Our rehabilitation laboratory treats people who cannot bend the right elbow after a stroke or nerve injury. Therapists now lift each forearm by hand, hundreds of times a session. We need a soft elbow exosuit that does the lifting and is put on over light clothing. It should have no rigid frame or hinge to line up with the joint. We build our own equipment, about ten suits a year.

The wearer sits or stands beside a hip-high bench, with the upper arm hanging. Equipment may stand on the bench and be linked to the suit. Sessions include speech exercises, so the drive must be quiet. The wearer must be able to stop the suit and get free of it with the other hand.

| Need | Target or limit |
|---|---|
| Wearer | 1.8 m tall; upper arm 100 mm across; forearm 74 x 82 mm near the elbow, 52 x 55 mm at the wrist |
| Load | limp forearm and hand, 20 N acting 195 mm from the elbow |
| Lift | from 30 to 120 degrees; arm free to straighten to 0 |
| Speed | 27 degrees a second |
| Return | to 30 degrees unaided, within 20 s |
| Worn mass | 0.7 kg at most |
| Bench space | 3.5 m long at most |
| Supply | our isolated medical supply, 56 V DC, 8 A; 392 W at most for the drive |
| Bare metal on the wearer | 2 V at most |
| Worn surfaces | 45 °C at most |
| Blocked arm | power off before the drive's pull rises a third above its rating |
| Noise | 30 dB(A) at most, at 1 m |

# The design

**What the elbow asks**

The limp forearm asks most when it is level: 20 N x 0.195 m = 3.9 N m. What I strap to it adds about 180 g. As the upper arm hangs, the elbow lies a little behind the shoulder and the forearm is level near 100 degrees, so I design for 4.2 N m at 90, 3.9 at 120 and 1.6 at 30. With no hinge, the wearer's skeleton takes the joint's compression and the suit only pulls across the crook.

**A quiet muscle, and where to put it**

A geared motor with a winch on the bench would do this with a few watts, but small gearmotors commonly exceed 30 dB(A) at 1 m. Compressed air brings valves and exhaust. I choose nickel-titanium wires, which shorten by 4 % when a current heats them to 90 °C. They have no gears. The price is efficiency: 392 W go in for about 2 W of lifting.

Three 0.51 mm wires pull 34.9 N each, 104.7 N together. One wire of the same total section would be 0.88 mm thick, and would cool more slowly and need larger bends.

The bare tendons pass the elbow's centre at 38 mm with the arm straight, 61 at 30 degrees, 88 at 90 and 71 at 120. Over the whole range that takes up about 150 mm, and I allow 34 mm for the give of straps and flesh. Wires laid along the arm would have some 0.55 m of room and give 22 mm. The wires are therefore 5.4 m long, give 216 mm, and lie off the body in a tether. This also keeps their heat and mass off the wearer.

**Folding 5.4 m onto the bench**

The tether runs 1.7 m out to a turn block and 2.33 m back to a tail case. Turning it by bending the sheaths would add half a turn of liner friction: exp(-0.1 x 3.14) = 0.73. The elbow would then get 43 N and 3.1 N m at 120 degrees, too little. So each wire turns on its own sheave of 52 mm root diameter, which strains it by 0.51 / 52.5 = 1 %. The sheaves are turned from phenolic laminate, which insulates the wires and bears their heat.

A 9 mm roller at the elbow would strain the alloy by 5.4 %. Before the wearer, each wire is therefore swaged to a 0.5 mm tungsten rope, and only rope runs on the body.

**What reaches the elbow**

PTFE liners guide wire and rope through about 4.9 radians of bends. With 8 % lost in sheaves, rollers and horns, and dry liners at a friction of 0.1, 104.7 x 0.92 x exp(-0.49) leaves about 59 N. That makes 3.6 N m at 30 degrees, 5.2 at 90 and 4.2 at 120. Greasing the ropes helps. The wires stay dry, since grease would lead their heat into the liner.

**Holding on to a soft arm**

A shoulder cap, a 2.5 mm shell of 75 mm radius on three felt pads, hangs in a harness of 25 and 20 mm webbing. A guide screwed to it clamps the sheaths in slit brass shoes, so the shoulder carries the pull and the upper-arm strap need not hold it by friction alone.

The biceps anchor turns the ropes over three brass rollers on a 2 mm spring-wire pin. When the arm is blocked a rope may pull 57 N, and if turned right back it loads its roller with 114 N. Over the 5.5 mm window that is 114 x 5.5 / 4 = 157 N mm, or 200 MPa in the pin.

Two H-shaped saddles hold the forearm. The first turns the liners under curved roofs, and the second guides the sheaths to a plate on a work glove, where screws grip the ropes. About 26 cm² of hook and loop holds the plate and peels off with one hand. Anchor and first saddle meet just past 120 degrees, which sets the end of travel.

**Ten suits a year**

The body-shaped pieces and cases are PA12, printed from powder. Moulds make no sense for ten sets, and powder printing gives tunnels, hoods and hollow arches without supports. It asks for drain holes in closed hollows and for about 0.25 mm of play a side round fitted pieces. PLA would soften near 60 °C, which the tether can reach. Rollers and end caps are turned brass, and the screw clamps are sawn from flat brass bar, drilled and tapped. Webbing, foam and felt are cut flat.

**When the arm is blocked**

The wires end in a block that two springs hold against posts. Each spring is compressed by 58 mm at about 1 N/mm, so the block stays put up to about 115 N, above the working 105 N. Beyond that it gives way by up to 28 mm. After 5 mm, at about 125 N, its magnet releases a reed switch and the current is cut.

That switch sits in a guard loop with three 55 °C cut-outs on the tail sheaths, the wearer's stop pendant and the return lead. The loop opens the main switch whatever the controller does. A separate stop button on the bench unit breaks the supply line.

**Current and cables**

Each wire has 24 ohm and draws 2.33 A at 56 V. The live ends are shut in the tail case. The ropes join in a copper link on the hand and return by one unswitched 1.5 mm² lead, so metal on the wearer stays near 0 V. The lead clips into slit eyes on the saddles and anchor. A film sensor in a pocket inside the sleeve reads the elbow's angle.

The controller, buckles, sheaths, liners, wires, connectors, glove and sleeve are bought.

**Building and servicing**

The bench unit, tail and turn block are filled first, then guide and cap, anchor, saddles and glove plate. Sleeve and glove go on, the worn pieces are strapped over them, and the liners, wires and ropes are threaded. Hollow M4 thumbscrews at the tail even out the three wires. The 5 mm sheaths draw out of their end caps to be changed, and spare rope is coiled on the hand for a longer arm.

**Check against the brief**

- Wearer: met; the pieces are laid out on an upper arm of 100 mm and a forearm of 74 x 82 and 52 x 55 mm. The harness goes over a short-sleeved shirt; whether the knit sleeve fits over a long one has to be tried.
- Load: to be tested; the least calculated margin is at 120 degrees, 4.2 against 3.9 N m, or about 8 %. Liner friction decides it, so it is the first thing to measure, both sitting and standing, as the tether's bends change.
- Lift: to be tested. 0 to 120 degrees takes about 186 of the 216 mm, so the arm can be drawn straight, with a force that is to be measured; but the hanging arm stretches the cooling wires by only some 3 %, or 162 mm, and 30 to 120 degrees takes about 160.
- Speed: to be tested. I estimate 27 degrees a second with a warm tether. From cold the first lift would miss, at about 11, so the controller first warms the tether, with a current too small to move the arm.
- Return: missed with dry liners, where I estimate that the hanging arm stops near 35 degrees; greased ropes may bring it to about 30, which is to be tested. Cooling takes an estimated 14 s. There is no return drive, so the therapist would have to straighten the rest. The ropes are therefore greased as they are threaded, and anew at every service. If greased ropes fall short too, an elastic that draws the forearm down must be added, and the lift it costs worked out. Longer wires would let the arm down further, but they heat more slowly at 56 V, and the speed has nothing to spare.
- Worn mass: to be weighed; the estimated 0.6 kg leaves 0.1 kg for the rope cover, the pull strap and, if the return needs it, the elastic.
- Bench space: met; the tether takes 2.5 m, and 2.9 m with the bench unit.
- Supply: not shown; the drive takes 3 x 56² / 24 = 392 W, or 7 A, and the electronics less than 0.1 A more. That is the very limit, and the wires' resistance varies, and falls as they shorten. The controller must hold the mean to 392 W by the board's shunt, and the wires must be measured hot: below about 21 ohm each, they draw too much for 8 A.
- Bare metal: met, at an estimated 1 V or less; 7 A through about 2 m of return lead at 12 milliohm a metre drops 0.17 V, and 2.33 A through each rope's 0.4 m from roller to hand, at about 0.5 ohm a metre, adds 0.5 V.
- Worn surfaces: missed at the bare ropes in the crook, which may run 35 K above the room. The same ropes warm the sheaths over the body a little, which is to be measured. A light pleated cover, fixed outside anchor and saddle, must enclose the bare ropes and keep fingers out of the gap, with folds that neither stop the arm short of 120 degrees nor hold it from straightening; its outside is to be measured too.
- Blocked arm: to be tested; 125 N is 19 % above the rating, but it depends on where the reed switch releases.
- Noise: to be tested, since wires switched at 50 Hz may hum.
- Life: open. At hundreds of lifts a session, wires and ropes must be cycled under load before release, to set when they are changed, and the tether's heat compared with its 55 °C cut-outs.
- Stopping and getting free: the pendant hangs at the free hand. Getting free is missed. Hot wires pull on for some seconds after a stop, so the wearer peels off the plate and opens the two forearm straps. Three closures are too many for one hand: a single pull strap must open them all. Its way past the return lead and the order in which it opens them have to be worked out, and tried at full pull. The forearm strap must then close on itself like the wrist strap, since a pull on its tail now tightens it through a ring; how it laps beside the sensor's pocket, also with the arm straight, has to be worked out too.

The wrist saddle also resists turning of the forearm. I accept that for a suit that trains only the elbow.

**Hot ropes, and a pull that outlasts the stop**

The model that follows has neither the rope cover, nor the pull strap, nor the forearm strap that closes on itself, and nobody may wear the suit before it has all three. The return with greased ropes must be tried on the first suit before wires for the others are ordered.

design.py (build123d, millimetres) builds the pieces and their assembly, and ends with product, the parts list, where each made piece names the folder of its shop programs. Its other words: bodies: what moves as one, the first standing still; joins: how the copies of a body hold; joints: a tree, each at 0 in the pose drawn; stops: copies that meet at the end of a range; springs: their two ends; cables: drawn only; order: each copy with the way it comes from, and how far; show: about six seconds of the product at work; stands: false if it is held, hung or bolted down; mounted: what a wall, door or bench holds; slings: cloth or cord fast to two bodies; bends: pressed aside as the other moves; yearly: how many are made in a year; spec: the ratings, loads, sizes and flows of such a product; drives: what moves each axis; tools: tool points with their payload. Part 1 of 4:

FILE: design.py
"""Soft elbow exosuit: three shape memory wires in Bowden sheaths bend the wearer's right elbow."""
import math
from bisect import bisect
from functools import cache
from itertools import accumulate

from build123d import *


# Actuator
WIRE_D, WIRE_PULL = 0.51, 34.9  # nickel-titanium, and its rated pull in N
WIRE_L, WIRE_STRAIN = 5400, 0.04  # its working length when cold, and the share by which that shortens at 90 C
SUPPLY_VOLTS, WIRE_OHMS = 56, 24
ROPE_D, SPLICE_D, SPLICE_L = 0.5, 0.9, 10  # behind the wearer each wire is swaged to a tungsten rope, and only the rope runs on the body
SHEATH_D, SHEATH_BORE, PITCH = 5, 2.2, 10
LANES = (-PITCH, 0, PITCH)  # outer, middle and inner wire
LINER_D, LINER_BORE = 2, 1.3  # PTFE; the splice slides in it. Only the rope is greased: the wire runs dry, to keep its heat
FLARE_D, FLARE_T = 3.4, 0.3  # one end of a warm liner is flared, and pinched under its sheath
LINER_PROUD, LINER_GROWTH = 10, 22  # the other end stands out of the sheath, and has room to grow: 50 K take 15
FERRULE_D, FERRULE_L, FERRULE_FLOOR, FERRULE_CHAMFER = 6.4, 6, 1, 0.3  # sheath end cap
FERRULE_BORE = SHEATH_D - 0.1  # a push fit, from which the sheath draws out to be changed
SEAT_D, SHEATH_HOLE, LINER_HOLE, LEAD_IN = 6.8, 5.6, 2.4, 0.4  # end caps are bonded in their seats with 0.4 of play
PLAY, GLUE_GAP = 0.25, 0.2  # a side, between a printed pocket and what lies or is bonded in it
ROLLER_D, ROLLER_ROOT, ROLLER_W, ROLLER_BORE = 10.5, 9, 5, 2.1  # the root is 18 rope diameters
ROLLER_GROOVE, HUB_D, HUB_H = 3, 4, 0.1  # the groove's radius; a hub on each face takes the side thrust
WINDOW_W, WINDOW_ROOM, ROLLER_POCKET = 5.5, 3.5, 11  # room: from the pin to the window's end. No gap round the roller takes a slack rope
ROLLER_OFFSET = (ROLLER_ROOT + ROPE_D) / 2
PIN_D, PIN_L, PIN_HOLE, PIN_CHAMFER = 2, 62, 2.3, 0.5  # spring wire, bonded in the outer walls with 0.3 of play
COIL_AT, COIL_R, COIL_TURNS, COIL_DRIFT = (73, -7, 51), 20, 3, (1.5, -1.5, -1.3)  # spare rope, for a longer arm; drift: a turn

# Terminal insert and its housing
INSERT_L, INSERT_W, INSERT_H, INSERT_BORE, INSERT_BORE_Z = 12, 5, 8, 2.4, 2.5  # the wire can't slip past a screw in this bore
INSERT_SCREWS, INSERT_CROSS_HOLE = (2.3, 9.7), 2.2
INSERT_DROP = INSERT_BORE_Z - INSERT_BORE / 2 + WIRE_D / 2  # the wire lies on the floor of the bore
HOUSING_L, HOUSING_W, HOUSING_SEAT, HOUSING_ROOF = 18, 31, 4.5, 8.5
HOUSING_FRONT, ROPE_HOLE = 1.5, 2  # the wall toward the fingers, through which the spare rope leaves
CLAMP_SCREW_D, CLAMP_SCREW_L, CLAMP_SCREW_HOLE = 2, 16, 2.5  # class 12.9 with zinc flake, set with thread locker at 0.15 N m: a pair holds 300 N
BUS_D, BUS_L, BUS_BEND, BUS_LEG = 1.4, 29, 2.5, 10  # 1.5 mm2 link across the three hand terminals; its leg turns back into a crimp on the return lead
CRIMP_D, CRIMP_L = 4.2, 22
TIE_W, TIE_T, TIE_SPAN, TIE_HEAD = 2.5, 1, 3, (3.6, 5, 4.7)  # ties hold the suit cable, the tail cable, and the leads at the hand and the flank
LEAD_D, SUIT_CABLE_D, LEAD_TIE_AT = 3, 7, -22

# Tether: the wires lie off the body, in light sheaths that run straight out to a turn block and straight back to the tail
TETHER_D, TETHER_GRAMS = 3.5, 20.4  # a coil of 0.35 steel wire in a polyamide jacket; a metre
TETHER_OUT, TETHER_BACK, TETHER_FAN, TETHER_TWIST = 1700, 2330, 400, 500  # from the turn block to the landing and to the tail; free lengths before turn block and tail
CLIP_T, CLIP_W, CLIP_FOOT, CLIP_LANES, CLIP_COUNT = 5, 7, (24, 1.6), 0.7, 4  # clips hold the sheaths one above the other, apart, to cool; count: on each leg
STACK_Z, STACK_LANES = 11, 0.4  # the middle sheath above the bench, and the share of their pitch that the three have in the turn block

# Turn block: the wires turn back on sheaves, where a bend of their sheaths would cost a quarter of the pull
SHEAVE_D, SHEAVE_ROOT, SHEAVE_W, SHEAVE_GROOVE = 55, 52, 3, 1  # the root is 100 wire diameters
SHEAVE_HUB, SHEAVE_BORE, SHEAVE_GAP = (8, 3.9), 3.1, 0.35  # a slack wire can't pass this gap round the rim
SHEAVE_RELIEF = 1  # more room between the necks, where no wire runs and the pull draws the sheaves
SHEAVE_R, SHEAVE_PIN, SHEAVE_PIN_HOLE, SHEAVE_BOSS = (SHEAVE_ROOT + WIRE_D) / 2, (3, 20), 3.2, 12
TURN_H, TURN_NECK, TURN_SOCKET, TURN_STEP, TURN_NIP = 19, 7, 8, 2, 11  # step: behind a sheath's end; nip: nearer the axle than this, a liner would meet the sheave
TURN_SEAT, TURN_SOCKET_W = TURN_NIP + LINER_GROWTH + LINER_PROUD, TETHER_D + 0.3
TURN_SCREWS = [(-31, 0), (28, -17), (28, 17)]

# Printed cases: turn block, tail and bench unit
WALL, CASE_CORNER, POST_D, LIP = 1.5, 3, 6.5, (1.2, 2)  # lip: width and height of the rim that locates a lid
SCREW_D, SCREW_PILOT, SCREW_HOLE, LID_SCREW_L, BOARD_SCREW_L = 2.9, 2.3, 3.4, 9.5, 6.5  # screws for plastics

# Tensioner: a hollow M4 thumbscrew at the tether's far end, with 7 mm of travel
TENSIONER_D, TENSIONER_L, TENSIONER_HEAD_D, TENSIONER_HEAD_L = 4, 16, 9.5, 8
TENSIONER_SOCKET, TENSIONER_BORE, TENSIONER_STAND = 6, 2.1, 8  # stand: from the tail to the head
TENSIONER_SOCKET_D = TETHER_D - 0.1  # a light push fit, which keeps a slack sheath in and still turns on it
TENSIONER_ROOT, TENSIONER_RELIEF, TENSIONER_PITCH, TENSIONER_CHAMFER = 3.1, 1.5, 0.7, 0.4
TENSIONER_INSERT, TENSIONER_ROOM, TENSIONER_LANES = (5, 6), 12, 1.4  # the three stand so much further apart than the sheaths, for fingers and a spanner

# Shoulder cap and guide
CAP_R, CAP_WALL, CAP_RIM, CAP_EDGE = 75, 2.5, 9, 35
CAP_BEVEL_FROM, CAP_BEVEL = -36, 22  # the lower corners are cut away toward the chest and the back
CAP_LAND, CAP_PAD, CAP_PAD_D = 70, 10, 32  # three felt pads on flat lands hold the sheaths under the cap 5 mm off the shoulder
CAP_PADS = [Rot(3, 31, 0), Rot(21, -30, 0), Rot(80, 0, 0)]
VENT_W, VENT_FROM, VENTS = 2, 14, [(9, 30), (15.5, 24)]  # height, and the angle at which each ends
GUIDE_TILT, GUIDE_TURN = 16.5, 1.5
GUIDE_ON_CAP = Rot(0, 0, GUIDE_TURN) * Plane((0, 0, 0), x_dir=(0, 0, -1), z_dir=(0, -1, 0)).location * Rot(0, -GUIDE_TILT, 0)
GUIDE_W, GUIDE_L, GUIDE_WIRE, GUIDE_FRONT, GUIDE_STEP, GUIDE_FOOT = 32, 20, 84, 92, 80, (26, 74)
DIVE_FROM, DIVE_R, DIVE_ANGLE, HOOD = -7, 30, 53, 6  # above their clamps the sheaths bend under a hood, and go on beneath the cap
DIVE = Pos(DIVE_FROM, 0, GUIDE_WIRE - DIVE_R) * Rot(0, -DIVE_ANGLE, 0) * Pos(0, 0, DIVE_R)  # where that bend ends
HOOD_L, CAP_WINDOW = 21, (2, 19)  # from there to the hood's end, and to the two ends of the cap's window
CAP_EXIT, CAP_NOTCH = Rot(0, -11, 0) * Pos(0, 5, 67) * Rot(0, 0, -54) * Rot(0, -5, 0), 11  # they come out through a notch behind the crown
GRIPPER_W, GRIPPER_H, GRIPPER_BORE, GRIPPER_BORE_Z = 8, 10, 6, 4  # the sheath clamps: the anchor hangs from them, at a length that suits the arm
SHOE_T, SHOE_WRAP, SHOE_LEG = 0.4, 310, 0.5  # the screws, at 0.05 N m, close a slit shoe round the sheath: 4 MPa on its jacket, which holds 150 N
GRIPPER_DROP = GRIPPER_BORE_Z - (GRIPPER_BORE - SHEATH_D) / 2 + SHOE_T
GUIDE_SCREWS = [Rot(0, -13, 0) * Rot(angle, 0, 0) for angle in (-4, 4)]  # two M3 screws from inside the cap, with thread locker
GUIDE_SCREW_HOLE, GUIDE_INSERT_HOLE, GUIDE_INSERT_DEPTH, GUIDE_PILOT, GUIDE_PILOT_AT = 3.4, 4, 5.5, 5, 16

# Biceps anchor
ANCHOR_R, ANCHOR_WALL, ANCHOR_L, ANCHOR_ANGLE = 52, 5, 48, 60
ANCHOR_SLOT_ANGLE, ANCHOR_SLOT, ANCHOR_STRAP_X = 36, (32, 5.5, 2), 23.5
ANCHOR_BLOCK, ANCHOR_BLOCK_W, ANCHOR_FRONT = (15.5, 34), 38, 70
ANCHOR_ROLLER = (29, 64.7)
ANCHOR_WIRE = ANCHOR_ROLLER[1] - ROLLER_OFFSET
ANCHOR_EYE = Rot(-55, 0, 0) * Pos(4.5, 0, 60)  # for the return lead, on the inner wing
ARM_BEND = 45  # the sheaths run straight down the upper arm, between two bends of this radius

# Forearm and wrist saddles
SADDLE_R, SADDLE_WALL, SADDLE_TOP, SADDLE_NOTCH = 33, 8, 55, 43
SADDLE_SKIN, POWDER_HOLE = 1.6, 4  # the two arches of a saddle are hollow
TUNNEL_R, TUNNEL_H = 34.6, 2.2  # the strap runs through the saddle's waist
FORE_L, FORE_FOOT, FORE_LEG, FORE_BLOCK, FORE_BLOCK_W = 56, 21, 12.5, (21, 40), 34
FORE_WIRE = 45.5
HORN_X, HORN_R, NOTCH_L = 32.5, 12, 4  # behind each notch a curved roof turns the liner toward the anchor
ROLLER_WRAP, HORN_WRAP, HORN_LINER = 52, 28, 5
WRIST_L, WRIST_FOOT, WRIST_LEG, WRIST_BLOCK, WRIST_BLOCK_W = 50, 10, 14, (20, 30), 36
WRIST_WIRE = 46.5  # the row of sheaths through this bridge resists the forearm's turning, which has no joint here
EYE_R, EYE_HOLE, EYE_L, FORE_EYE, WRIST_EYE = 43.2, 4, 6, 54, 70  # an eye for the return lead on each saddle's inner front leg, at these angles
EYE_SLIT = 2.4  # the lead is pressed in from the side, and lifts out again
PAD, SADDLE_PAD_L, SADDLE_PAD_ANGLE, ANCHOR_PAD_W, ANCHOR_PAD_ANGLE = 2, 42, 36, 6, 55  # foam
EDGE = 0.6  # edges that meet skin or cloth are broken

# Glove plate
PLATE_R, PLATE_WALL, PLATE_L, PLATE_ARC = 49, 6, 46, (-65, 19)
PLATE_HOUSING_X, PLATE_WIRE = 13.5, 61
TAPE_T, TAPE_W, TAPE_ANGLE = 1, 40, 38  # 26 cm2 of hook and loop under the plate hold 200 N along the glove, and the free hand peels them apart

# Back block: it is sewn on the back strap, and the tether's sheaths and the long ones end in it face to face
BACK_L, BACK_W, BACK_T, BACK_STRAP_Z, BACK_AT, BACK_STITCHES = 36, 60, 6, 2.4, 48, (6, 27, 2)  # stitches: places and size of four holes
BACK_TURN, BACK_WIRE, BACK_BODY, BACK_SOCKET, BACK_TIE = 20, 10.5, (-12, 28), 10, -6  # body: its ends, from the floor of the end caps' seats

# Heat guards: on each tail sheath, in free air, copper foil binds a cut-out and a thermistor to the jacket
CUT_OUT, PROBE, FOIL_T, FOIL_L, GUARD_AT = (13.5, 5.4, 2.4), (1, 6), 0.1, 20, -60  # at: from the tail

# Tail: the wires end in a block that two springs press against the case's posts with 115 N. Above that it gives way, and opens a reed switch
SPRING_WIRE, SPRING_D, SPRING_COILS, SPRING_FREE, SPRING_FITTED = 1.5, 14.5, 23.5, 134, 76  # 1 N/mm each
TAIL_TRAVEL, TAIL_BAY, TAIL_ROOM = 28, 39, SPRING_D + 4 * PLAY  # bay: the width between the springs' rails; room: the height inside, and a spring's channel
TAIL_L, TAIL_W, TAIL_H = 114, TAIL_BAY + 2 * TAIL_ROOM + 4 * WALL, TAIL_ROOM + WALL
TAIL_FRONT, TAIL_RAIL, TAIL_WIRE, SPRING_Y = 3, 5, WALL + TAIL_ROOM / 2, (TAIL_BAY + TAIL_ROOM) / 2 + WALL  # front: the wall that the springs stand on
BLOCK_AT, BLOCK_EAR, BLOCK_NOSE, BLOCK_L = TAIL_FRONT + SPRING_FITTED, 7, 4, 14  # the ears' front, their length, and the middle's length ahead of them and in all
SPIGOT_D, SPIGOT_L, SPIGOT_TIP = 10.5, SPRING_FITTED - TAIL_TRAVEL - 2, 3  # a hollow spigot on each ear keeps its spring from buckling, also with the lid off
TAIL_SCREW_L, LEAD_CORE, GUARD_LEAD = 6, 1, 2.4  # the guards' lead passes under the block
MAGNET, REED, REED_GAP = (4, 2), (4, 18), 2  # the reed switch opens 5 further off, at 125 N
REED_OFFSET = 4  # along the switch, from its contacts to the magnet, whose pole faces one blade
TAIL_TONGUE = (10, 14)  # the tail cable is tied to it

# Straps
WEB = 1.5
CHEST_W, UNDERARM_W, BICEPS_W, FORE_STRAP_W, WRIST_STRAP_W = 25, 20, 30, 25, 20
SLOT_W, SLOT_PLAY, LAYER = 4.5, 2, WEB + 0.05
HOOK_R, HOOK_BAR, LAP = 3, 9.5, 16  # a strap's turn round a bar of the cap, and its end with three bar tacks
ON_CAP = CAP_R + WEB / 2 + 0.05
CHEST_SLOT = Rot(0, 0, -4) * Rot(0, 55, 0) * Rot(0, 0, 71)  # z through the slot, x along the strap
UNDERARM_TILT, UNDERARM_SLOT_ANGLE = 18, 80  # 6 of shell stand between this slot and the chest strap's, and 7 below it
UNDERARM_SLOT = Rot(UNDERARM_TILT, 0, 0) * Rot(0, UNDERARM_SLOT_ANGLE, 0)
# From the cap over the chest to the left flank: run, angle, radius, skew
CHEST_STEPS = [(44, 12, 190, -45), (50, -9, 205, -45), (21, -14, 185, 25), (19, -91, 90, -9), (41, 0, 0, 0)]
BACK_STEPS = [(70, -24, 90, -42), (32, -4, 55, -33), (125, -29, 10, -6)]  # and over the back to the sash's buckle
FLANK_STEPS = [(24, -29, 10, -6), (46.4, -29.5, 16, 27.5), (40, 0, 0, 0)]  # and on from that to the chest strap
SASH_AT, SASH_TAIL = 23, 70  # the buckle's ladder lock lets the sash out, or takes it in, by 50
BUCKLE_Z, BUCKLE_LEAN, BUCKLE_TURN = -14, 18, 3.4
BUCKLE_SIDE, BUCKLE_H, BUCKLE_SOCKET, BUCKLE_PLUG, BUCKLE_BAR, BUCKLE_SLOT = 3, 8, 31, 18, 3.2, 3.5
LADDER_LOCK = [(15.4, 2.3, -2.35), (9.7, 5.4, 3.3), (9, 1, 2.6)]  # a strap's turns in a plug, from its tail on: centre and radius
ARMPIT_WHEELS = [(4, -88, -30), (-26, -74, -34)]
BICEPS_LAP, STRAP_TAIL = 45, 30  # 24 cm2 of hook and loop hold 190 N, against 53 in the biceps strap
WRIST_LAP, STRAP_TAB = (145, 280), 16  # the wrist strap laps 77, between these angles; both straps end in a free tab
RING_BAR, RING_SPAN, RING_ANGLE = 3, 11, -116  # the forearm strap is cinched through a ring
PATCH_ANGLES = (-141, -179)  # its tail lies loop side to loop side, and carries a patch of hook tape: 6 cm2 hold 50 N, against 13
FORE_STRAP_UNDER, FORE_STRAP_FLANKS = (-1.4, -17.2, 37.2), [(-8.5, -5, -30), (5.7, -5, -30)]  # the turns under and beside the forearm: centre and radius
WRIST_STRAP_UNDER, WRIST_STRAP_FLANK = (-1.4, -4.4, 31.2), (6, 0, -25)
CUFF_TAB_W, CUFF_TAB_L, CUFF_R = 16, 51, 40

# Sleeve, glove and bend sensor
KNIT, GLOVE_KNIT, DIP = 0.5, 1, 0.6
HEM = 16  # the sleeve's top is folded over an elastic
BUTTONHOLE, BUTTONHOLE_AT = (16, 2.6), (-59.5, -12, 54)  # for the sensor's lead
SENSOR_W, SENSOR_T, SENSOR_L, SENSOR_AT = 6.4, 0.5, 112, 12  # the film slides in a pocket inside the sleeve, over the point of the elbow
POCKET_W, POCKET_Y, POCKET_ENDS, POCKET_WHEELS = 26, -12, [(-52.5, 48), (80, -33.5)], [(31, 45, 82), (13, 17, 49)]  # 10 of seam allowance a side; its turns: centre and radius
FOREARM_Y, UPPER_R, UPPER_LEAN = -18, 50, 10
SLEEVE_TOP, BEND_Z, BEND_X = 146, 66, 72  # the sleeve bends between the last two
FOREARM_ROWS = [(BEND_X, 37, -40, 42.4), (94, 36, -42, 42.4), (120, 36, -42, 42.4), (144, 35, -38, 43), (168, 33, -31, 44.4), (192, 31, -24, 45.4),
                (218, 30.5, -19, 45.4), (244, 29, -16, 44), (270, 26, -14, 41)]  # x, half width, bottom, top
ELBOW_ROWS = [(15, 49, 35, 133), (30, 47, 36, 134), (45, 44, 34, 130), (60, 41, 30, 118), (75, 38.5, 25, 109)]  # angle about the bend's centre, half width, near and far side
PALM_ROWS = [(-51, -31, 35, -14, 49, 2, 18), (-40, -33, 34, -11, 49, 2, 18), (-22, -34, 34, -5, 48, 2, 20), (-4, -36, 36, 2, 49, 2, 22), (22, -35, 37, 6, 49, 2, 22),
             (47, -36, 35, 10, 49, 2, 22), (64, -43, 28, 12, 46, 2.4, 26), (86, -45, 25, 15, 42, 3, 28)]
FINGERS = [[(8, 22, 20, 13), (36, 37, 15, 13), (64, 43, 11, 11), (96, 45, 5, 9.5)],  # thumb to little finger: x, y, z, radius
           [(52, 11, 28, 11), (84, 13, 28, 10.5), (114, 12, 25, 10), (150, 12, 14, 9)],
           [(58, -11, 30, 10), (92, -12, 30, 10.5), (130, -12, 26, 10), (164, -11, 14, 9)],
           [(56, -28, 29, 9.5), (90, -35, 29, 10), (122, -36, 25, 9.5), (157, -34, 14, 8.5)],
           [(36, -20, 20, 9), (68, -35, 14, 9.5), (102, -46, 8, 9), (134, -47, 4, 8)]]
DIP_LINE = [(-80, -70), (70, -70), (104, -56), (72, -42), (96, -42), (122, -35), (98, -29), (84, -23), (104, -19), (130, -12), (104, -5), (80, 0),
            (92, 6), (116, 12), (90, 18), (52, 24), (40, 32), (30, 70), (-80, 70)]  # the nitrile dip leaves the back of the hand open
DIP_Z, DIP_FROM = 21, -6
CUFF_RIBS, RIB_W, RIB_H = (-42, -32, -22, -12), 8, 1.4  # the cuff is gathered in four ribs

# Bench unit: a closed case below the wearer's free hand
TRAY_L, TRAY_W, TRAY_H, LID_T, LID_RIB = 130, 86, 59, 2.4, (22, 2.4, 10)  # rib: place, width and height, beside the stop button
FOOT_W, FOOT_H, FEET = 25, 3, (100, 56)  # four pads of mushroom fastener hold it to the bench with 400 N; the plugs pull out at some 15
PANEL_Z, STOP_AT, STOP_HOLE = 42, (42, 0), 22.3
SOCKET_Y, SOCKET_D, SOCKET_BORE, SOCKET_NUT = 20, 20, 17, 23  # the supply's GX20 round connector
SOCKET_FRONT, SOCKET_BACK, SOCKET_FLANGE = 13, 8.5, (24, 2.5)
FUSE_Y, FUSE_D, FUSE_DEPTH = -8, 12, 36
DIN_X, DIN_D, DIN_L, DIN_FLANGE, DIN_NUT = (-24, 4), 18, 13, (20, 2), (22, 3)  # DIN 41524 sockets: seven pins for the tail, six for the suit
DIN_SHELL, DIN_GRIP, DIN_RELIEF = (13.2, 9), (16, 32), (9, 12)  # their plugs: diameter and length
BOSS_H, BOARD_T, BOARD_HOLE, TERMINAL_H = 5, 1.6, 3.2, 12
POWER_BOARD, POWER_AT, BOARD_CORNER = (80, 72), (-19, 0), 3
POWER_HOLES = [(x, y) for x in (-35.5, 35.5) for y in (-31.5, 31.5)]
CHANNEL_PITCH, CHANNEL_Y = 7.62, -29
CHANNEL_X = [k * CHANNEL_PITCH - 22 for k in range(len(LANES) + 1)]  # the three wires, and their return
POWER_PLUGS = {"inlet": (22, CHANNEL_Y), "logic": (-16, 30), "tail": (8, 30), "suit": (23, 30)}
CONTROLLER, CONTROLLER_AT, CONTROLLER_HOLE, CONTROLLER_SCREW = (22.9, 50.8), (42, -15), 2.5, (2.2, 1.7)  # the Feather format; screw and pilot
CONTROLLER_HOLES = [(x, y) for x in (-8.9, 8.9) for y in (-22.85, 22.85)]
USB, USB_WINDOW = (9, 7.4, 3.2), (12.5, 7)  # USB-C
PENDANT_D, PENDANT_L, PENDANT_BUTTON, PENDANT_DROP = 18, 64, (12, 5), 200  # the wearer's own stop switch hangs at the hip, by the free hand

# The wearer, as a headless dummy with rows of z, sides, back, front and fullness
TRUNK_ROWS = [(0, -140, 140, -80, 72, 2.6), (150, -150, 156, -94, 100, 2.5), (280, -146, 156, -100, 108, 2.4), (400, -150, 150, -98, 108, 2.2), (520, -142, 142, -96, 104, 2.2),
              (620, -142, 142, -100, 106, 2.2), (690, -156, 156, -104, 118, 2.4), (750, -172, 172, -98, 105, 2.3), (800, -182, 182, -80, 76, 2.4),
              (836, -140, 140, -62, 46, 2), (866, -66, 66, -54, 38, 2)]
NECK_R, NECK_FROM, NECK_TO, NECK_FORWARD = 54, 818, 890, 14
SHIRT_ROWS = [(150, -58, 68, -100, 28, 2), (184, -56, 70, -95, 34, 2), (218, -55, 73, -89, 41, 2), (250, -55, 74, -79, 51, 2), (280, -52, 68, -67, 53, 2)]
LEFT_SHIRT_ROWS = [(668, -222, -128, -48, 48, 2), (720, -212, -120, -54, 46, 2), (770, -202, -104, -56, 44, 2), (826, -186, -90, -54, 40, 2)]
LEFT_ARM_ROWS = [(262, -282, -260, 116, 140, 2), (306, -280, -244, 82, 138, 2.3), (360, -246, -210, 54, 102, 2.2), (430, -226, -166, 6, 74, 2),
                 (510, -220, -150, -26, 56, 2), (580, -212, -146, -40, 38, 2), (668, -206, -146, -42, 30, 2)]
ELBOW_R, UPPER_NECK, FORE_NECK = 36.5, (0, 15, 20), (30, -10, 18)  # the ball of the dummy's elbow, and the circles in it that the two limbs taper to: x, z, radius

# Places. The forearm lies along x of ARM, the upper arm along z of UPPER; worn pieces have x along the wire and z away from the skin.
ARM = Pos(0, -14, 503) * Rot(-8, 0, 0) * Rot(0, UPPER_LEAN, 0)
UPPER = ARM * Rot(0, -UPPER_LEAN, 0)
TRUNK = Pos(58, 204, 0) * Rot(0, 0, -12)
UPRIGHT = Plane((0, 0, 0), x_dir=(0, 0, 1), z_dir=(1, 0, 0))  # rows that rise along z and face +x
SHOULDER = (42, 17, 775)
CAP = Pos(SHOULDER) * Rot(0, 10, 0)
GUIDE = CAP * GUIDE_ON_CAP
# Anchor and forearm saddle are strapped on 22 and 10 further from the crook than for a right angle, so that they pass each other up to 120 degrees
ANCHOR = UPPER * Pos(0, 0, 114) * Rot(0, 0, -16) * Rot(0, 90, 0)
FORE = ARM * Pos(78, FOREARM_Y, 11.4) * Rot(7, 0, 0)
WRIST = ARM * Pos(191, FOREARM_Y, 14.5) * Rot(20, 0, 0)
PLATE = ARM * Pos(308, 5, 7.5) * Rot(0, -6, 7) * Rot(39, 0, 0)
HAND = PLATE * Rot(24, 0, 0)
CUFF_TAB = HAND * Pos(-37, 0.3, -12.2) * Rot(0, -13, 0) * Pos(0, 0, CUFF_R)
HAND_HOUSING = Pos(PLATE_HOUSING_X, 0, PLATE_WIRE)
HANGING = Pos(-120, 452, 524) * Rot(0, 0, -68) * Rot(0, -43, 0) * Rot(72, 0, 0)  # the tether between the back and the bench, x toward the wearer
LANDING = Pos(-592, 1200, 0) * Rot(0, 0, -53)
TURN = LANDING * Pos(-TETHER_OUT, SHEAVE_R, 0)
TAIL = TURN * Pos(TETHER_BACK, SHEAVE_R, 0)
TAIL_SEATS = TAIL * Pos(0, 0, TAIL_WIRE)
BLOCK = TAIL_SEATS * Pos(BLOCK_AT, 0, 0)
BENCH = Pos(230, 420, FOOT_H) * Rot(0, 0, 90)
PENDANT = TRUNK * Pos(-46, 150, 400)

# The suit has no hinge: it turns about the wearer's own, in the middle of the elbow
ELBOW_AT = (15, FOREARM_Y / 2, 5)
LEVERS = {0: 38, 30: 61, 60: 78, 90: 88, 120: 71}  # from there to the bare ropes, by the elbow's angle
EFFICIENCY, LINER_FRICTION = 0.92, 0.1  # of sheaves, rollers and horns; PTFE that has run dry, where greased it has 0.06
ELBOW_BENT, ELBOW_RANGE = 90, (0, 120)  # anchor and saddle meet just past 120


# Smooth bodies from rows

def section(x, y0, y1, z0, z1, n, mid):
    """The outline across X at x: y0 to y1 wide at height mid, z0 to z1 high. n: 2 is an ellipse, 3 is full."""
    y, half, edges = (y0 + y1) / 2, (y1 - y0) / 2, []
    for high in (z1 - mid, z0 - mid):
        turns = [k * math.pi / 400 for k in range(401)]
        rise = [abs(math.sin(t)) ** (2 / n) if 0 < k < 400 else 0 for k, t in enumerate(turns)]
        fine = [Vector(x, y + half * math.copysign(abs(math.cos(t)) ** (2 / n), math.cos(t)), mid + high * r) for t, r in zip(turns, rise)]
        run = [0, *accumulate((b - a).length for a, b in zip(fine, fine[1:]))]
        spots = [(bisect(run, s := run[-1] * k / 12) - 1, s) for k in range(1, 12)]
        points = [fine[0], *(fine[i] + (fine[i + 1] - fine[i]) * ((s - run[i]) / (run[i + 1] - run[i])) for i, s in spots), fine[-1]]
        ways = [Vector(0, 0, way * high).normalized() * (run[-1] / 12) for way in (1, -1)]
        edges.append(Edge.make_spline(points, ways, parameters=list(range(13)), scale=False))
    return Wire(edges)


def dome(row, depth):
    """Rows that close the end at this row over depth."""
    x, y0, y1, z0, z1, n, mid = row
    y = (y0 + y1) / 2
    return [(x + depth * (1 - math.sqrt(1 - f * f)), y + (y0 - y) * f, y + (y1 - y) * f, mid + (z0 - mid) * f, mid + (z1 - mid) * f, n, mid)
            for f in (0.12, 0.3, 0.5, 0.7, 0.87, 0.97, 1)]


def even(rows, count):
    """Rows at even steps, on curves that pass through the given ones and never overshoot them."""
    steps = [math.hypot(b[0] - a[0], max(abs(v - u) for u, v in zip(a[1:5], b[1:5]))) for a, b in zip(rows, rows[1:])]
    rates = [[(v - u) / h for u, v in zip(a, b)] for a, b, h in zip(rows, rows[1:], steps)]
    slopes = [rates[0], *([2 * p * q / (p + q) if p * q > 0 else 0 for p, q in zip(a, b)] for a, b in zip(rates, rates[1:])), rates[-1]]
    out = []
    for i in range(count):
        s, k = i * sum(steps) / (count - 1), 0
        while k < len(steps) - 1 and s > steps[k]:
            s, k = s - steps[k], k + 1
        t, h = s / steps[k], steps[k]
        out.append([(1 + 2 * t) * (1 - t) ** 2 * a + t * (1 - t) ** 2 * h * p + t * t * (3 - 2 * t) * b + t * t * (t - 1) * h * q
                    for a, b, p, q in zip(rows[k], rows[k + 1], slopes[k], slopes[k + 1])])
    return out


def body(rows, wall=0.0, start=0, end=0, at=Plane.XY, count=22):
    """A smooth solid along X through rows (x, y0, y1, z0, z1, n, mid), smaller all round by wall. start, end: depth of a dome that closes that end."""
    rows = [(x, y0 + wall, y1 - wall, z0 + wall, z1 - wall, n, mid[0] if mid else (z0 + z1) / 2) for x, y0, y1, z0, z1, n, *mid in rows]
    if start:
        rows = dome((rows[0][0] + wall, *rows[0][1:]), start - wall) + rows[1:]
    if end:
        rows = rows[:-1] + dome((rows[-1][0] - wall, *rows[-1][1:]), wall - end)[::-1]
    return Solid.make_loft([at * section(*row) for row in even(rows, count)])


def walled(outer, inner):
    """The wall between two solids that share their two flat ends."""
    def ends(solid):
        return solid.faces().filter_by(GeomType.PLANE)

    rims = [Face(end.outer_wire(), [ends(inner).sort_by_distance(end.center())[0].outer_wire()]) for end in ends(outer)]
    return Solid(Shell([*rims, *(face for solid in (outer, inner) for face in solid.faces() if face.geom_type != GeomType.PLANE)])).fix()


def polar(r, angle):
    """A point at r from the origin, angle degrees from the second axis toward the first."""
    return r * math.sin(math.radians(angle)), r * math.cos(math.radians(angle))


def arc_band(r, thick, a0, a1):
    """A sketch of a ring's sector, from r outward, between two angles from its top."""
    with BuildSketch() as band:
        with BuildLine():
            for radius in (r, r + thick):
                ThreePointArc(polar(radius, a0), polar(radius, (a0 + a1) / 2), polar(radius, a1))
            for angle in (a0, a1):
                Line(polar(r, angle), polar(r + thick, angle))
        make_face()
    return band.sketch


# Straps. A strap is a list of steps (run, angle, radius, skew): a straight run, then a bend of its middle layer, up if positive, about a line that is skewed from square.

def bent(angle, radius, skew, share=1.0):
    """The move along a strap through a share of one bend."""
    r = math.copysign(radius, angle)
    drift = r * math.radians(angle * share) * math.tan(math.radians(skew))
    return Rot(0, 0, -skew) * Pos(0, drift, r) * Rot(0, -angle * share, 0) * Pos(0, 0, -r) * Rot(0, 0, skew)


def walk(steps):
    """Where a strap has come to after these steps."""
    place = Location()
    for run, angle, radius, skew in steps:
        place = place * Pos(run, 0, 0) * bent(angle, radius, skew)
    return place


def belt(start, wheels, end):
    """Place and steps of a strap in the XZ plane that runs from start round wheels (x, z, radius; negative turns down) to end."""
    stops = [(*start, 0), *wheels, (*end, 0)]
    runs, headings = [], []
    for (x0, z0, r0), (x1, z1, r1) in zip(stops, stops[1:]):
        runs.append(math.sqrt((x1 - x0) ** 2 + (z1 - z0) ** 2 - (r1 - r0) ** 2))
        headings.append(math.degrees(math.atan2(z1 - z0, x1 - x0) - math.atan2(r1 - r0, runs[-1])))
    steps = [(run, math.copysign((b - a) * math.copysign(1, r) % 360, r), abs(r), 0) for run, a, b, (_, _, r) in zip(runs, headings, headings[1:], wheels)]
    return Pos(start[0], 0, start[1]) * Rot(0, -headings[0], 0), [*steps, (runs[-1], 0, 0, 0)]


def ribbon(steps, width, thick=WEB):
    """The strap itself, starting at the origin along x."""
    def cut(place, skew):
        return Plane(place * Rot(0, 0, -skew) * Plane.YZ.location) * Face.make_rect(width / math.cos(math.radians(skew)), thick)

    with BuildPart() as strap:
        place, last = Location(), cut(Location(), 0)
        for run, angle, radius, skew in steps:
            place = place * Pos(run, 0, 0)
            loft([last, cut(place, skew)], ruled=True)
            if angle and skew:
                loft([cut(place * bent(angle, radius, skew, k / 6), skew) for k in range(7)])
            elif angle:
                revolve(cut(place, 0), Axis((0, 0, math.copysign(radius, angle)), (0, -math.copysign(1, angle), 0)).located(place), abs(angle))
            place = place * bent(angle, radius, skew)
            last = cut(place, skew)
    return strap.part


# Printed pieces

UP, DOWN = (Align.CENTER, Align.CENTER, Align.MIN), (Align.CENTER, Align.CENTER, Align.MAX)
ONWARD, ONWARD_UP = (Align.MIN, Align.CENTER, Align.CENTER), (Align.MIN, Align.CENTER, Align.MIN)


def sheath_seats(depth, through):
    """Three seats for sheath end caps, entered along +x from x = 0, each with a lead-in and a way on for the liner."""
    with BuildPart() as seat:
        with BuildSketch():
            Polygon((0, 0), (0, SEAT_D / 2 + LEAD_IN), (LEAD_IN, SEAT_D / 2), (depth, SEAT_D / 2), (depth, LINER_HOLE / 2), (through, LINER_HOLE / 2), (through, 0), align=None)
        revolve(axis=Axis.X)
    return [Pos(0, y, 0) * seat.part for y in LANES]


def tie_way(place):
    """The groove round a bar in a block's roof, through which a tie holds a cable."""
    with BuildPart() as groove:
        with BuildSketch(Plane(place)):
            Circle(SUIT_CABLE_D / 2 + TIE_T + 2 * PLAY)
            Circle(SUIT_CABLE_D / 2, mode=Mode.SUBTRACT)
        extrude(amount=(TIE_W + 1) / 2, both=True)
    return groove.part


def make_shoulder_cap():
    with BuildPart() as cap:
        Sphere(CAP_R, rotation=(0, 0, 90))
        with BuildPart(mode=Mode.SUBTRACT):
            Sphere(CAP_R - CAP_WALL, rotation=(0, 0, 90))
            for place in CAP_PADS:
                split(bisect_by=Plane(place).offset(CAP_LAND), keep=Keep.BOTTOM)
        with BuildSketch(Plane.YZ):  # side outline: rim, cut corner and the edge toward the neck
            corner = (CAP_EDGE - CAP_BEVEL_FROM) * math.tan(math.radians(CAP_BEVEL)) - CAP_RIM
            Polygon((-CAP_R - 1, -CAP_RIM), (CAP_BEVEL_FROM, -CAP_RIM), (CAP_EDGE, corner), (CAP_EDGE, CAP_R + 1), (-CAP_R - 1, CAP_R + 1), align=None)
        extrude(amount=CAP_R + 1, both=True, mode=Mode.INTERSECT)
        for z, angle in VENTS:
            vent = extrude(Pos(0, 0, z) * arc_band(CAP_R - 10, 20, 180 - angle, 180 - VENT_FROM), VENT_W / 2, both=True, mode=Mode.SUBTRACT)
            mirror(vent, Plane.YZ, mode=Mode.SUBTRACT)
        with BuildSketch(Plane(GUIDE_ON_CAP * DIVE * Plane.XZ.location)):  # window and ramp for the sheaths
            near, far = CAP_WINDOW
            Polygon((-near, -15), (-near, 15), (-far, 15), (-far, SHEATH_HOLE / 2), (-2 * far, SHEATH_HOLE / 2), (-2 * far, -15), align=None)
        extrude(amount=PITCH + SHEATH_HOLE / 2 + PLAY, both=True, mode=Mode.SUBTRACT)
        with Locations(CAP_EXIT * Pos(-CAP_NOTCH, 0, 0)):
            Box(CAP_R, 2 * PITCH + SHEATH_D + 3, 30, align=(Align.MAX, Align.CENTER, Align.CENTER), mode=Mode.SUBTRACT)
        for place, d in (*((screw, GUIDE_SCREW_HOLE) for screw in GUIDE_SCREWS), (Pos(GUIDE_PILOT_AT, 0, 0), GUIDE_PILOT + 2 * PLAY)):
            with Locations(GUIDE_ON_CAP * place * Pos(0, 0, CAP_R)):
                Hole(d / 2, 10)
        for slot, x, strap in ((CHEST_SLOT, -HOOK_R, CHEST_W), (CHEST_SLOT, HOOK_BAR + HOOK_R + 0.5, CHEST_W), (UNDERARM_SLOT, -HOOK_R, UNDERARM_W)):
            with BuildSketch(Plane(slot * Pos(x, 0, CAP_R)), mode=Mode.PRIVATE) as opening:
                RectangleRounded(SLOT_W, strap + SLOT_PLAY, 1)
            way = extrude(opening.sketch, 8, both=True, mode=Mode.SUBTRACT)
            mirror(way, Plane.YZ, mode=Mode.SUBTRACT)
    return cap.part


def through_guide(place):
    """The sheaths' two straights in a guide at this place: beneath the hood, and through the clamps."""
    return [(place * DIVE * Pos(-HOOD_L - 6, 0, 0), HOOD_L + 6), (place * Pos(DIVE_FROM, 0, GUIDE_WIRE), GUIDE_L / 2 + 1 - DIVE_FROM)]


def make_shoulder_guide():
    def on_hood(x, z):
        at = (DIVE * Pos(x, 0, z)).position
        return at.X, at.Z

    with BuildPart() as guide:
        with BuildSketch(Plane.XZ):  # hood, clamp block and foot
            with BuildLine():
                crown = (DIVE_FROM, GUIDE_WIRE + HOOD)
                Polyline(on_hood(0, HOOD), on_hood(-HOOD_L, HOOD), on_hood(-HOOD_L, -10), (GUIDE_FOOT[0], CAP_R - 15), GUIDE_FOOT,
                         (GUIDE_L / 2, GUIDE_STEP), (GUIDE_L / 2, GUIDE_FRONT), (DIVE_FROM, GUIDE_FRONT), crown)
                RadiusArc(on_hood(0, HOOD), crown, DIVE_R + HOOD)
            make_face()
            with Locations((0, GUIDE_FRONT)):
                Rectangle(GUIDE_L, GUIDE_FRONT - GUIDE_STEP, align=(Align.CENTER, Align.MAX))
        extrude(amount=GUIDE_W / 2, both=True)
        chamfer(guide.edges().group_by(Axis.Z)[-1], EDGE)
        Sphere(CAP_R, rotation=(90, 0, 0), mode=Mode.SUBTRACT)
        with Locations((GUIDE_PILOT_AT, 0, CAP_R)):
            Cylinder(GUIDE_PILOT / 2, CAP_WALL + 1.5, align=(Align.CENTER, Align.CENTER, Align.MAX))
        chamfer(guide.edges().filter_by(GeomType.CIRCLE).sort_by_distance((GUIDE_PILOT_AT, 0, CAP_R - CAP_WALL - 1.5))[0], LEAD_IN)
        add([rod(course(through_guide(Location()), y), SHEATH_HOLE) for y in LANES], mode=Mode.SUBTRACT)
        with Locations(DIVE * Pos(-CAP_WINDOW[0], 0, 0)):  # the hood is open toward the window
            Box(HOOD_L, 2 * PITCH + SHEATH_HOLE + 2 * PLAY, 20, align=(Align.MAX, Align.CENTER, Align.MAX), mode=Mode.SUBTRACT)
        with Locations(*[Pos(GUIDE_L / 2, y, GUIDE_WIRE) * Rot(0, 90, 0) for y in LANES]):
            Cone(SHEATH_HOLE / 2, SHEATH_HOLE / 2 + LEAD_IN, LEAD_IN, align=(Align.CENTER, Align.CENTER, Align.MAX), mode=Mode.SUBTRACT)
        with Locations(*[(0, y, GUIDE_WIRE - GRIPPER_DROP + GRIPPER_H + PLAY) for y in LANES]):  # the clamps slide in from the cap's side
            Box(INSERT_L + 2 * PLAY, GRIPPER_W + 2 * PLAY, 30, align=(Align.CENTER, Align.CENTER, Align.MAX), mode=Mode.SUBTRACT)
        with Locations(*[(x - INSERT_L / 2 + PLAY, y, GUIDE_FRONT) for x in INSERT_SCREWS for y in LANES]):
            Hole(CLAMP_SCREW_HOLE / 2, GUIDE_FRONT - GUIDE_WIRE)
        with Locations(*[place * Pos(0, 0, CAP_R) for place in GUIDE_SCREWS]):
            Cylinder(GUIDE_INSERT_HOLE / 2, 2 * GUIDE_INSERT_DEPTH, mode=Mode.SUBTRACT)
    return guide.part


def open_eye():
    """An eye for the return lead, along x, and what is cut from it: its hole, and a slit away from the skin."""
    with BuildPart() as ring:
        Cylinder(EYE_HOLE / 2 + SADDLE_SKIN, EYE_L, rotation=(0, 90, 0))
    with BuildPart() as opening:
        Cylinder(EYE_HOLE / 2, EYE_L, rotation=(0, 90, 0))
        Box(EYE_L, EYE_SLIT, EYE_HOLE, align=UP)
    return ring.part, opening.part


def make_biceps_anchor():
    ring, opening = open_eye()
    x0, x1 = ANCHOR_BLOCK
    with BuildPart() as anchor:
        extrude(Plane.YZ * arc_band(ANCHOR_R, ANCHOR_WALL, -ANCHOR_ANGLE, ANCHOR_ANGLE), ANCHOR_L, dir=(1, 0, 0))
        chamfer(anchor.edges(), 2 * EDGE)
        with BuildSketch(Plane.XZ):  # roller block, buttressed toward the elbow
            Polygon((x0, ANCHOR_R - 4), (ANCHOR_L - 3, ANCHOR_R - 4), (ANCHOR_L - 3, ANCHOR_R + 1), (x1, ANCHOR_R + 7),
                    (x1, ANCHOR_FRONT - 2), (x1 - 2, ANCHOR_FRONT), (x0, ANCHOR_FRONT), align=None)
        extrude(amount=ANCHOR_BLOCK_W / 2, both=True)
        chamfer(anchor.edges().group_by(Axis.Z)[-1].sort_by(Axis.X)[0], 1.5)
        Cylinder(ANCHOR_R, 3 * ANCHOR_L, rotation=(0, 90, 0), mode=Mode.SUBTRACT)
        for side in (-1, 1):
            with BuildSketch(Plane(Rot(side * ANCHOR_SLOT_ANGLE, 0, 0) * Pos(ANCHOR_STRAP_X, 0, ANCHOR_R))):
                RectangleRounded(*ANCHOR_SLOT)
            extrude(amount=2 * ANCHOR_WALL, both=True, mode=Mode.SUBTRACT)
        with Locations((x0, 0, ANCHOR_WIRE)):
            add(sheath_seats(FERRULE_L, ANCHOR_ROLLER[0] - x0), mode=Mode.SUBTRACT)
        with Locations(*[(x0, y, ANCHOR_WIRE) for y in LANES]):  # the end caps' way over the shell
            Cylinder(SEAT_D / 2, x0, rotation=(0, -90, 0), align=(Align.CENTER, Align.CENTER, Align.MIN), mode=Mode.SUBTRACT)
        with BuildSketch(Plane.XZ, mode=Mode.PRIVATE) as window:  # a roller slides in from the elbow's side
            with Locations(ANCHOR_ROLLER):
                Circle(ROLLER_POCKET / 2)
                Rectangle(ROLLER_POCKET, ROLLER_POCKET, align=(Align.MIN, Align.CENTER))
                with Locations((-WINDOW_ROOM, 0)):
                    Rectangle(ROLLER_POCKET, ROLLER_POCKET, align=(Align.MIN, Align.MIN))
        for y in LANES:
            extrude(Pos(0, y, 0) * window.sketch, WINDOW_W / 2, both=True, mode=Mode.SUBTRACT)
        with Locations(*[Pos(ANCHOR_ROLLER[0], 0, ANCHOR_ROLLER[1]) * Rot(side * 90, 0, 0) * Pos(0, 0, ANCHOR_BLOCK_W / 2) for side in (-1, 1)]):
            CounterSinkHole(PIN_HOLE / 2, PIN_HOLE / 2 + LEAD_IN, ANCHOR_BLOCK_W / 2, 90)
        with Locations(ANCHOR_EYE):
            add(ring)
            add(opening, mode=Mode.SUBTRACT)
    return anchor.part


def eye(length, angle):
    """The middle of a saddle's eye."""
    return Rot(-angle, 0, 0) * Pos(length - EYE_L, 0, EYE_R)


def saddle(length, foot, leg, strap, block, block_w, eye_angle):
    """An H-shaped arch with a tunnel for its strap, an eye on one leg and a plain block on its crown."""
    ring, opening = open_eye()
    with BuildPart() as arch:
        with BuildSketch(Plane.YZ):
            Circle(SADDLE_R + SADDLE_WALL)
            Circle(SADDLE_R, mode=Mode.SUBTRACT)
            split(bisect_by=Plane.XZ.offset(-foot), keep=Keep.BOTTOM)
        extrude(amount=length)
        chamfer(arch.edges().filter_by(GeomType.CIRCLE), EDGE)
        extrude(Plane.YZ.offset(leg) * arc_band(SADDLE_R - 5, SADDLE_WALL + 10, SADDLE_NOTCH, 360 - SADDLE_NOTCH), length - 2 * leg, dir=(1, 0, 0), mode=Mode.SUBTRACT)
        extrude(Plane.YZ.offset(length / 2) * arc_band(TUNNEL_R, TUNNEL_H, -SADDLE_NOTCH - 2, SADDLE_NOTCH + 2), strap / 2 + 0.5, both=True, mode=Mode.SUBTRACT)
        reach = round(math.degrees(math.acos((foot + 2 * SADDLE_SKIN) / (SADDLE_R + SADDLE_SKIN))))
        for x in (leg / 2, length - leg / 2):
            extrude(Plane.YZ.offset(x) * arc_band(SADDLE_R + SADDLE_SKIN, SADDLE_WALL - 2 * SADDLE_SKIN, -reach, reach), leg / 2 - SADDLE_SKIN, both=True, mode=Mode.SUBTRACT)
            with Locations(*[Rot(side * (reach - 5), 0, 0) * Pos(x, 0, SADDLE_R) for side in (-1, 1)]):
                Hole(POWDER_HOLE / 2, 2 * SADDLE_SKIN)
        with Locations(eye(length, eye_angle)):
            add(ring)
            add(opening, mode=Mode.SUBTRACT)
        with BuildSketch(Plane.YZ.offset(block[0])):
            with Locations((0, SADDLE_TOP)):
                Rectangle(block_w, SADDLE_TOP - SADDLE_R, align=(Align.CENTER, Align.MAX))
            Circle(SADDLE_R + SADDLE_WALL - 1, mode=Mode.SUBTRACT)
        extrude(amount=block[1] - block[0])
        chamfer(arch.edges().group_by(Axis.Z)[-1], EDGE)
    return arch.part


def make_forearm_saddle():
    with BuildPart() as piece:
        add(saddle(FORE_L, FORE_FOOT, FORE_LEG, FORE_STRAP_W, FORE_BLOCK, FORE_BLOCK_W, FORE_EYE))
        with Locations(Pos(FORE_BLOCK[1], 0, FORE_WIRE) * Rot(0, 0, 180)):
            add(sheath_seats(FERRULE_L, FORE_BLOCK[1] - HORN_X + 0.5), mode=Mode.SUBTRACT)
        with BuildSketch(Plane.XZ, mode=Mode.PRIVATE) as horn:
            with Locations((HORN_X, FORE_WIRE - LINER_HOLE / 2 - PLAY)):
                Rectangle(HORN_X - FORE_BLOCK[0] + 1, HORN_R, align=(Align.MAX, Align.MIN))
            with Locations((HORN_X, FORE_WIRE + HORN_R)):
                Circle(HORN_R - LINER_D / 2 - 0.05, mode=Mode.SUBTRACT)
            with Locations((FORE_BLOCK[0] + NOTCH_L, FORE_WIRE)):
                Rectangle(NOTCH_L + 1, HORN_R, align=(Align.MAX, Align.MIN))
        for y in LANES:
            extrude(Pos(0, y, 0) * horn.sketch, WINDOW_W / 2, both=True, mode=Mode.SUBTRACT)
    return piece.part


def make_wrist_saddle():
    with BuildPart() as piece:
        add(saddle(WRIST_L, WRIST_FOOT, WRIST_LEG, WRIST_STRAP_W, WRIST_BLOCK, WRIST_BLOCK_W, WRIST_EYE))
        for x, turn in zip(WRIST_BLOCK, (-90, 90)):
            with Locations(*[Pos(x, y, WRIST_WIRE) * Rot(0, turn, 0) for y in LANES]):
                CounterSinkHole(SHEATH_HOLE / 2, SHEATH_HOLE / 2 + LEAD_IN, WRIST_BLOCK[1] - WRIST_BLOCK[0], 90)
    return piece.part

def make_glove_plate():
    with BuildPart() as plate:
        extrude(Plane.YZ * arc_band(PLATE_R, PLATE_WALL, *PLATE_ARC), PLATE_L, dir=(1, 0, 0))
        chamfer(plate.edges(), EDGE)
        recess = arc_band(PLATE_R - 1, 2 * TAPE_T + 1, *(sum(PLATE_ARC) / 2 + side * (TAPE_ANGLE + 1) for side in (-1, 1)))
        extrude(Plane.YZ.offset(PLATE_L / 2) * recess, TAPE_W / 2 + 2 * PLAY, both=True, mode=Mode.SUBTRACT)
        with BuildSketch(Plane.YZ.offset(PLATE_HOUSING_X)):
            with Locations((0, PLATE_WIRE + HOUSING_ROOF)):
                Rectangle(HOUSING_W, PLATE_WIRE + HOUSING_ROOF - PLATE_R, align=(Align.CENTER, Align.MAX))
            Circle(PLATE_R + PLATE_WALL - 1, mode=Mode.SUBTRACT)
        extrude(amount=HOUSING_L + HOUSING_FRONT)
        chamfer(plate.edges().group_by(Axis.Z)[-1], EDGE)
        with Locations(HAND_HOUSING):
            add(sheath_seats(HOUSING_SEAT, HOUSING_L - INSERT_L + 1), mode=Mode.SUBTRACT)
            with Locations(*[(HOUSING_L - INSERT_L, y, INSERT_H + PLAY - INSERT_DROP) for y in LANES]):  # the inserts slide in from the glove's side
                Box(INSERT_L + PLAY, INSERT_W + 2 * PLAY, 30, align=(Align.MIN, Align.CENTER, Align.MAX), mode=Mode.SUBTRACT)
            with Locations(*[(HOUSING_L - INSERT_L + x, y, HOUSING_ROOF) for x in INSERT_SCREWS for y in LANES]):
                Cylinder(CLAMP_SCREW_HOLE / 2, HOUSING_ROOF, mode=Mode.SUBTRACT)
            with Locations(*[Pos(HOUSING_L + HOUSING_FRONT, y, 0) * Rot(0, 90, 0) for y in LANES]):
                Cylinder(ROPE_HOLE / 2, 2 * HOUSING_FRONT, mode=Mode.SUBTRACT)
            with Locations((HOUSING_L - INSERT_L + INSERT_SCREWS[1], HOUSING_W / 2, (WIRE_D + BUS_D) / 2)):  # the link goes in from the thumb's side
                Cylinder(INSERT_CROSS_HOLE / 2, 2 * (HOUSING_W - 2), rotation=(90, 0, 0), mode=Mode.SUBTRACT)
    return plate.part


# Straps and pads

def hooked(steps):
    """A harness strap that starts at a slot of the cap. Its end goes down through that slot, under the bar, up through the next slot, and is sewn to the strap."""
    wheels = [(HOOK_BAR + 2 * HOOK_R + 1, ON_CAP - LAYER - HOOK_R, HOOK_R), (HOOK_BAR, ON_CAP - HOOK_R - 0.6, -HOOK_R), (0, ON_CAP - HOOK_R, -HOOK_R)]
    place, hook = belt((wheels[0][0] + LAP, ON_CAP - LAYER), wheels, (1, ON_CAP))
    return place, hook[:-1] + steps


def ladder_lock():
    """The back strap's way from its last bend through the plug of the sash's buckle, to its tail."""
    wheels = [(-x, z, r) for x, z, r in LADDER_LOCK[::-1]]
    return belt((-SASH_AT, -LAYER - 0.05), wheels, (wheels[-1][0] - SASH_TAIL, -0.05))[1]


def flank_loop():
    """A short strap that is sewn round the socket's bar, and at the left flank to the chest strap."""
    x, under, lip = BUCKLE_SOCKET - BUCKLE_BAR / 2, BUCKLE_H / 2 - BUCKLE_TURN, 4
    place, loop = belt((x + FLANK_STEPS[0][0] - 2, under + LAYER), [(x + 9, under + LAYER + lip, -lip), (x, BUCKLE_H / 2, BUCKLE_TURN)], (x + 1, under))
    return place, loop[:-1] + FLANK_STEPS


def reflected(place):
    """The place that mirrors this one from the front of the cap to its back."""
    plane = Plane(place)
    return Plane(*(Vector(-v.X, v.Y, v.Z) for v in (plane.origin, plane.x_dir, plane.z_dir))).location


def on_buckle(x, z, *radius):
    """A point or wheel of the buckle's side view, in the plane of the underarm strap."""
    at = (BUCKLE * Pos(x, 0, z)).position
    return (at.X, at.Z, *radius)


def through_tunnel():
    """The wheels that lead a strap into a saddle's tunnel, over its crown and out again."""
    top, lip = TUNNEL_R + TUNNEL_H / 2, 6
    near, far = ((*polar(top - lip + 0.06, side * (SADDLE_NOTCH + 4)), -lip) for side in (-1, 1))
    return [near, (0, 0, -top), far]


def round_arm(under, more, angle):
    """A point so much further out than a strap's turn under the arm."""
    x, z, r = under
    dx, dz = polar(r + more, angle)
    return x + dx, z + dz


def tab(r, angle, side):
    """The end of a free tab that leaves a turn of this radius at this angle, on along the turn or back."""
    return polar(math.hypot(r, STRAP_TAB), angle + side * math.degrees(math.atan2(STRAP_TAB, r)))


def wrist_loop():
    """A hook-and-loop strap through the saddle's tunnel and round the wrist, where it closes on itself. Its tab lies toward the free hand."""
    x, z, r = WRIST_STRAP_UNDER
    dx, dz = tab(r + LAYER, WRIST_LAP[0], -1)
    return belt((x + dx, z + dz), [(x, z, -r - LAYER), *through_tunnel(), WRIST_STRAP_FLANK, (x, z, -r)], round_arm(WRIST_STRAP_UNDER, 0.04, WRIST_LAP[1]))


def forearm_loop():
    """This one is sewn round one bar of its ring, runs round the forearm, and is drawn back on itself through the ring."""
    x, z, r = FORE_STRAP_UNDER
    sewn, free = ((*bar, RING_TURN) for bar in RING_BARS)
    wheels = [sewn, (x, z, -r), FORE_STRAP_FLANKS[0], *through_tunnel(), FORE_STRAP_FLANKS[1], (x, z, -r), free, (x, z, r + 2 * LAYER)]
    return belt(round_arm(FORE_STRAP_UNDER, LAYER + 0.1, RING_ANGLE + 22), wheels, (x + STRAP_TAIL, z - r - 2 * LAYER))


def hook_patch():
    x, z, r = FORE_STRAP_UNDER
    start, end = (round_arm(FORE_STRAP_UNDER, LAYER + 0.02, angle) for angle in PATCH_ANGLES)
    return belt(start, [(x, z, r + LAYER)], end)


def biceps_loop():
    """The strap lies under the anchor's middle, comes up through its slots, passes over its ends and closes behind the arm."""
    under, over, r = UPPER_R + WEB / 2 + 0.05, ANCHOR_R + ANCHOR_WALL + WEB / 2 + 0.05, 2.3
    wheels = [(under + r + 0.05, ANCHOR_SLOT_ANGLE - 2.5, r), (over - r + 0.05, ANCHOR_SLOT_ANGLE + 2.5, -r), (0, 0, -over), (over - r + 0.05, ANCHOR_ANGLE - 1, -r)]
    near, far = ([(*polar(at, side * angle), turn) for at, angle, turn in wheels] for side in (-1, 1))
    return belt(polar(under + 0.06, 180 - BICEPS_LAP), [(0, 0, -under), *near[::-1], (0, 0, -under), *far, (0, 0, -under - LAYER)], tab(under + LAYER, 180 + BICEPS_LAP, 1))


def pad_arc(r, angle):
    return belt(polar(r + 0.1, -angle), [(0, 0, -r)], polar(r + 0.1, angle))


def buckle_loop():
    """A short sewn loop round the cap's front bar and the buckle's bar."""
    x = CAP_BAR[0] - HOOK_R
    wheels = [(*CAP_BAR, -HOOK_R), (0, 0, -ON_CAP), (*polar(ON_CAP - 5.97, 90), -6), on_buckle(BUCKLE_BAR / 2 - BUCKLE_SOCKET, BUCKLE_H / 2, -BUCKLE_TURN)]
    return belt((x, BUCKLE_Z + 4), wheels, (x - LAYER, BUCKLE_Z + 4 + LAP))


def underarm_run():
    """From its tail through the buckle's ladder lock, under the arm, and round the cap's rear bar, where it is sewn."""
    inside = ON_CAP - LAYER
    lock = [on_buckle(*wheel) for wheel in LADDER_LOCK]
    bar = [(0, 0, -ON_CAP), (-CAP_BAR[0], CAP_BAR[1], -HOOK_R), (*polar(inside - 9.97, -98), 10), (0, 0, inside)]
    return belt(on_buckle(36, -0.05), [*lock, *ARMPIT_WHEELS, *bar], polar(inside + 0.9, -112))


UNDERARM = CAP * Rot(UNDERARM_TILT, 0, 0)
CAP_BAR = polar(ON_CAP - HOOK_R + 0.03, UNDERARM_SLOT_ANGLE)
BUCKLE = Pos(CAP_BAR[0] - HOOK_R - LAYER + BUCKLE_TURN, 0, BUCKLE_Z) * Rot(0, 90 + BUCKLE_LEAN, 0) * Pos(BUCKLE_SOCKET - BUCKLE_BAR / 2, 0, -BUCKLE_H / 2)
RING_TURN = (RING_BAR + WEB) / 2 + 0.1
RING_HALF = math.degrees(math.asin(RING_SPAN / 2 / (FORE_STRAP_UNDER[2] + RING_TURN)))
RING_BARS = [round_arm(FORE_STRAP_UNDER, RING_TURN + 0.05, RING_ANGLE - k * RING_HALF) for k in (0, 2)]
RING = Pos(RING_BARS[0][0], 0, RING_BARS[0][1]) * Rot(0, RING_ANGLE - RING_HALF, 0) * Pos(-RING_SPAN / 2, 0, 0)
ACROSS = Rot(0, 0, 90)  # turns a loop from along a limb to round it
BICEPS = ANCHOR * Pos(ANCHOR_STRAP_X, 0, 0) * ACROSS

# Each strap and pad: where its flat starts, its steps, its width and its thickness
BANDS = {
    "chest": (*hooked(CHEST_STEPS), CHEST_W, WEB),
    "back": (*hooked(BACK_STEPS + ladder_lock()), CHEST_W, WEB),
    "flank": (*flank_loop(), CHEST_W, WEB),
    "buckle loop": (*buckle_loop(), UNDERARM_W, WEB),
    "underarm": (*underarm_run(), UNDERARM_W, WEB),
    "biceps": (*biceps_loop(), BICEPS_W, WEB),
    "forearm": (*forearm_loop(), FORE_STRAP_W, WEB),
    "hook patch": (*hook_patch(), FORE_STRAP_W, WEB),
    "pocket": (*belt(POCKET_ENDS[0], POCKET_WHEELS, POCKET_ENDS[1]), POCKET_W, KNIT),
    "glove loop": (*pad_arc(PLATE_R + TAPE_T / 2, TAPE_ANGLE), TAPE_W, TAPE_T),
    "plate hook": (*pad_arc(PLATE_R + 1.5 * TAPE_T, TAPE_ANGLE), TAPE_W, TAPE_T),
    "wrist": (*wrist_loop(), WRIST_STRAP_W, WEB),
    "cuff tab": (*belt(polar(CUFF_R + 0.1, 146), [(0, 0, -CUFF_R)], (-CUFF_TAB_L, -CUFF_R)), CUFF_TAB_W, WEB),
    "anchor pad": (*pad_arc(ANCHOR_R - PAD / 2, ANCHOR_PAD_ANGLE), ANCHOR_PAD_W, PAD),
    "saddle pad": (*pad_arc(SADDLE_R - PAD / 2, SADDLE_PAD_ANGLE), SADDLE_PAD_L, PAD),
}
BACK_STRAP = CAP * reflected(CHEST_SLOT) * Pos(0, 0, ON_CAP)
BACK = BACK_STRAP * walk(BACK_STEPS[:2]) * Pos(BACK_AT, 0, -BACK_STRAP_Z) * Rot(0, 0, 90)
SASH = BACK_STRAP * walk(BACK_STEPS) * Pos(SASH_AT, 0, LAYER + 0.05)
POCKET = ARM * Pos(0, POCKET_Y, 0) * BANDS["pocket"][0]
SENSOR = POCKET * Pos(SENSOR_AT, 0, -(KNIT + SENSOR_T) / 2)
UNDER_PLATE = PLATE * Pos(PLATE_L / 2, 0, 0) * Rot(-sum(PLATE_ARC) / 2, 0, 0) * ACROSS
BACK_HOUSING = Pos(0, 0, BACK_WIRE) * Rot(0, 0, 90 + BACK_TURN) * Pos(-sum(BACK_BODY) / 2, 0, 0)
ON_ROOF = Pos(0, 0, HOUSING_ROOF + SUIT_CABLE_D / 2)  # the suit cable on a block
ROUND_BAR = ON_ROOF * Pos(0, 0, -TIE_SPAN) * Rot(0, 90, 0)  # and its tie


def band_at(place, name):
    """Where a strap or pad of BANDS goes, if its side view lies in the XZ plane of place."""
    return place * BANDS[name][0]


def make_band(name):
    return ribbon(*BANDS[name][1:])


def make_chest_strap():
    return make_band("chest")
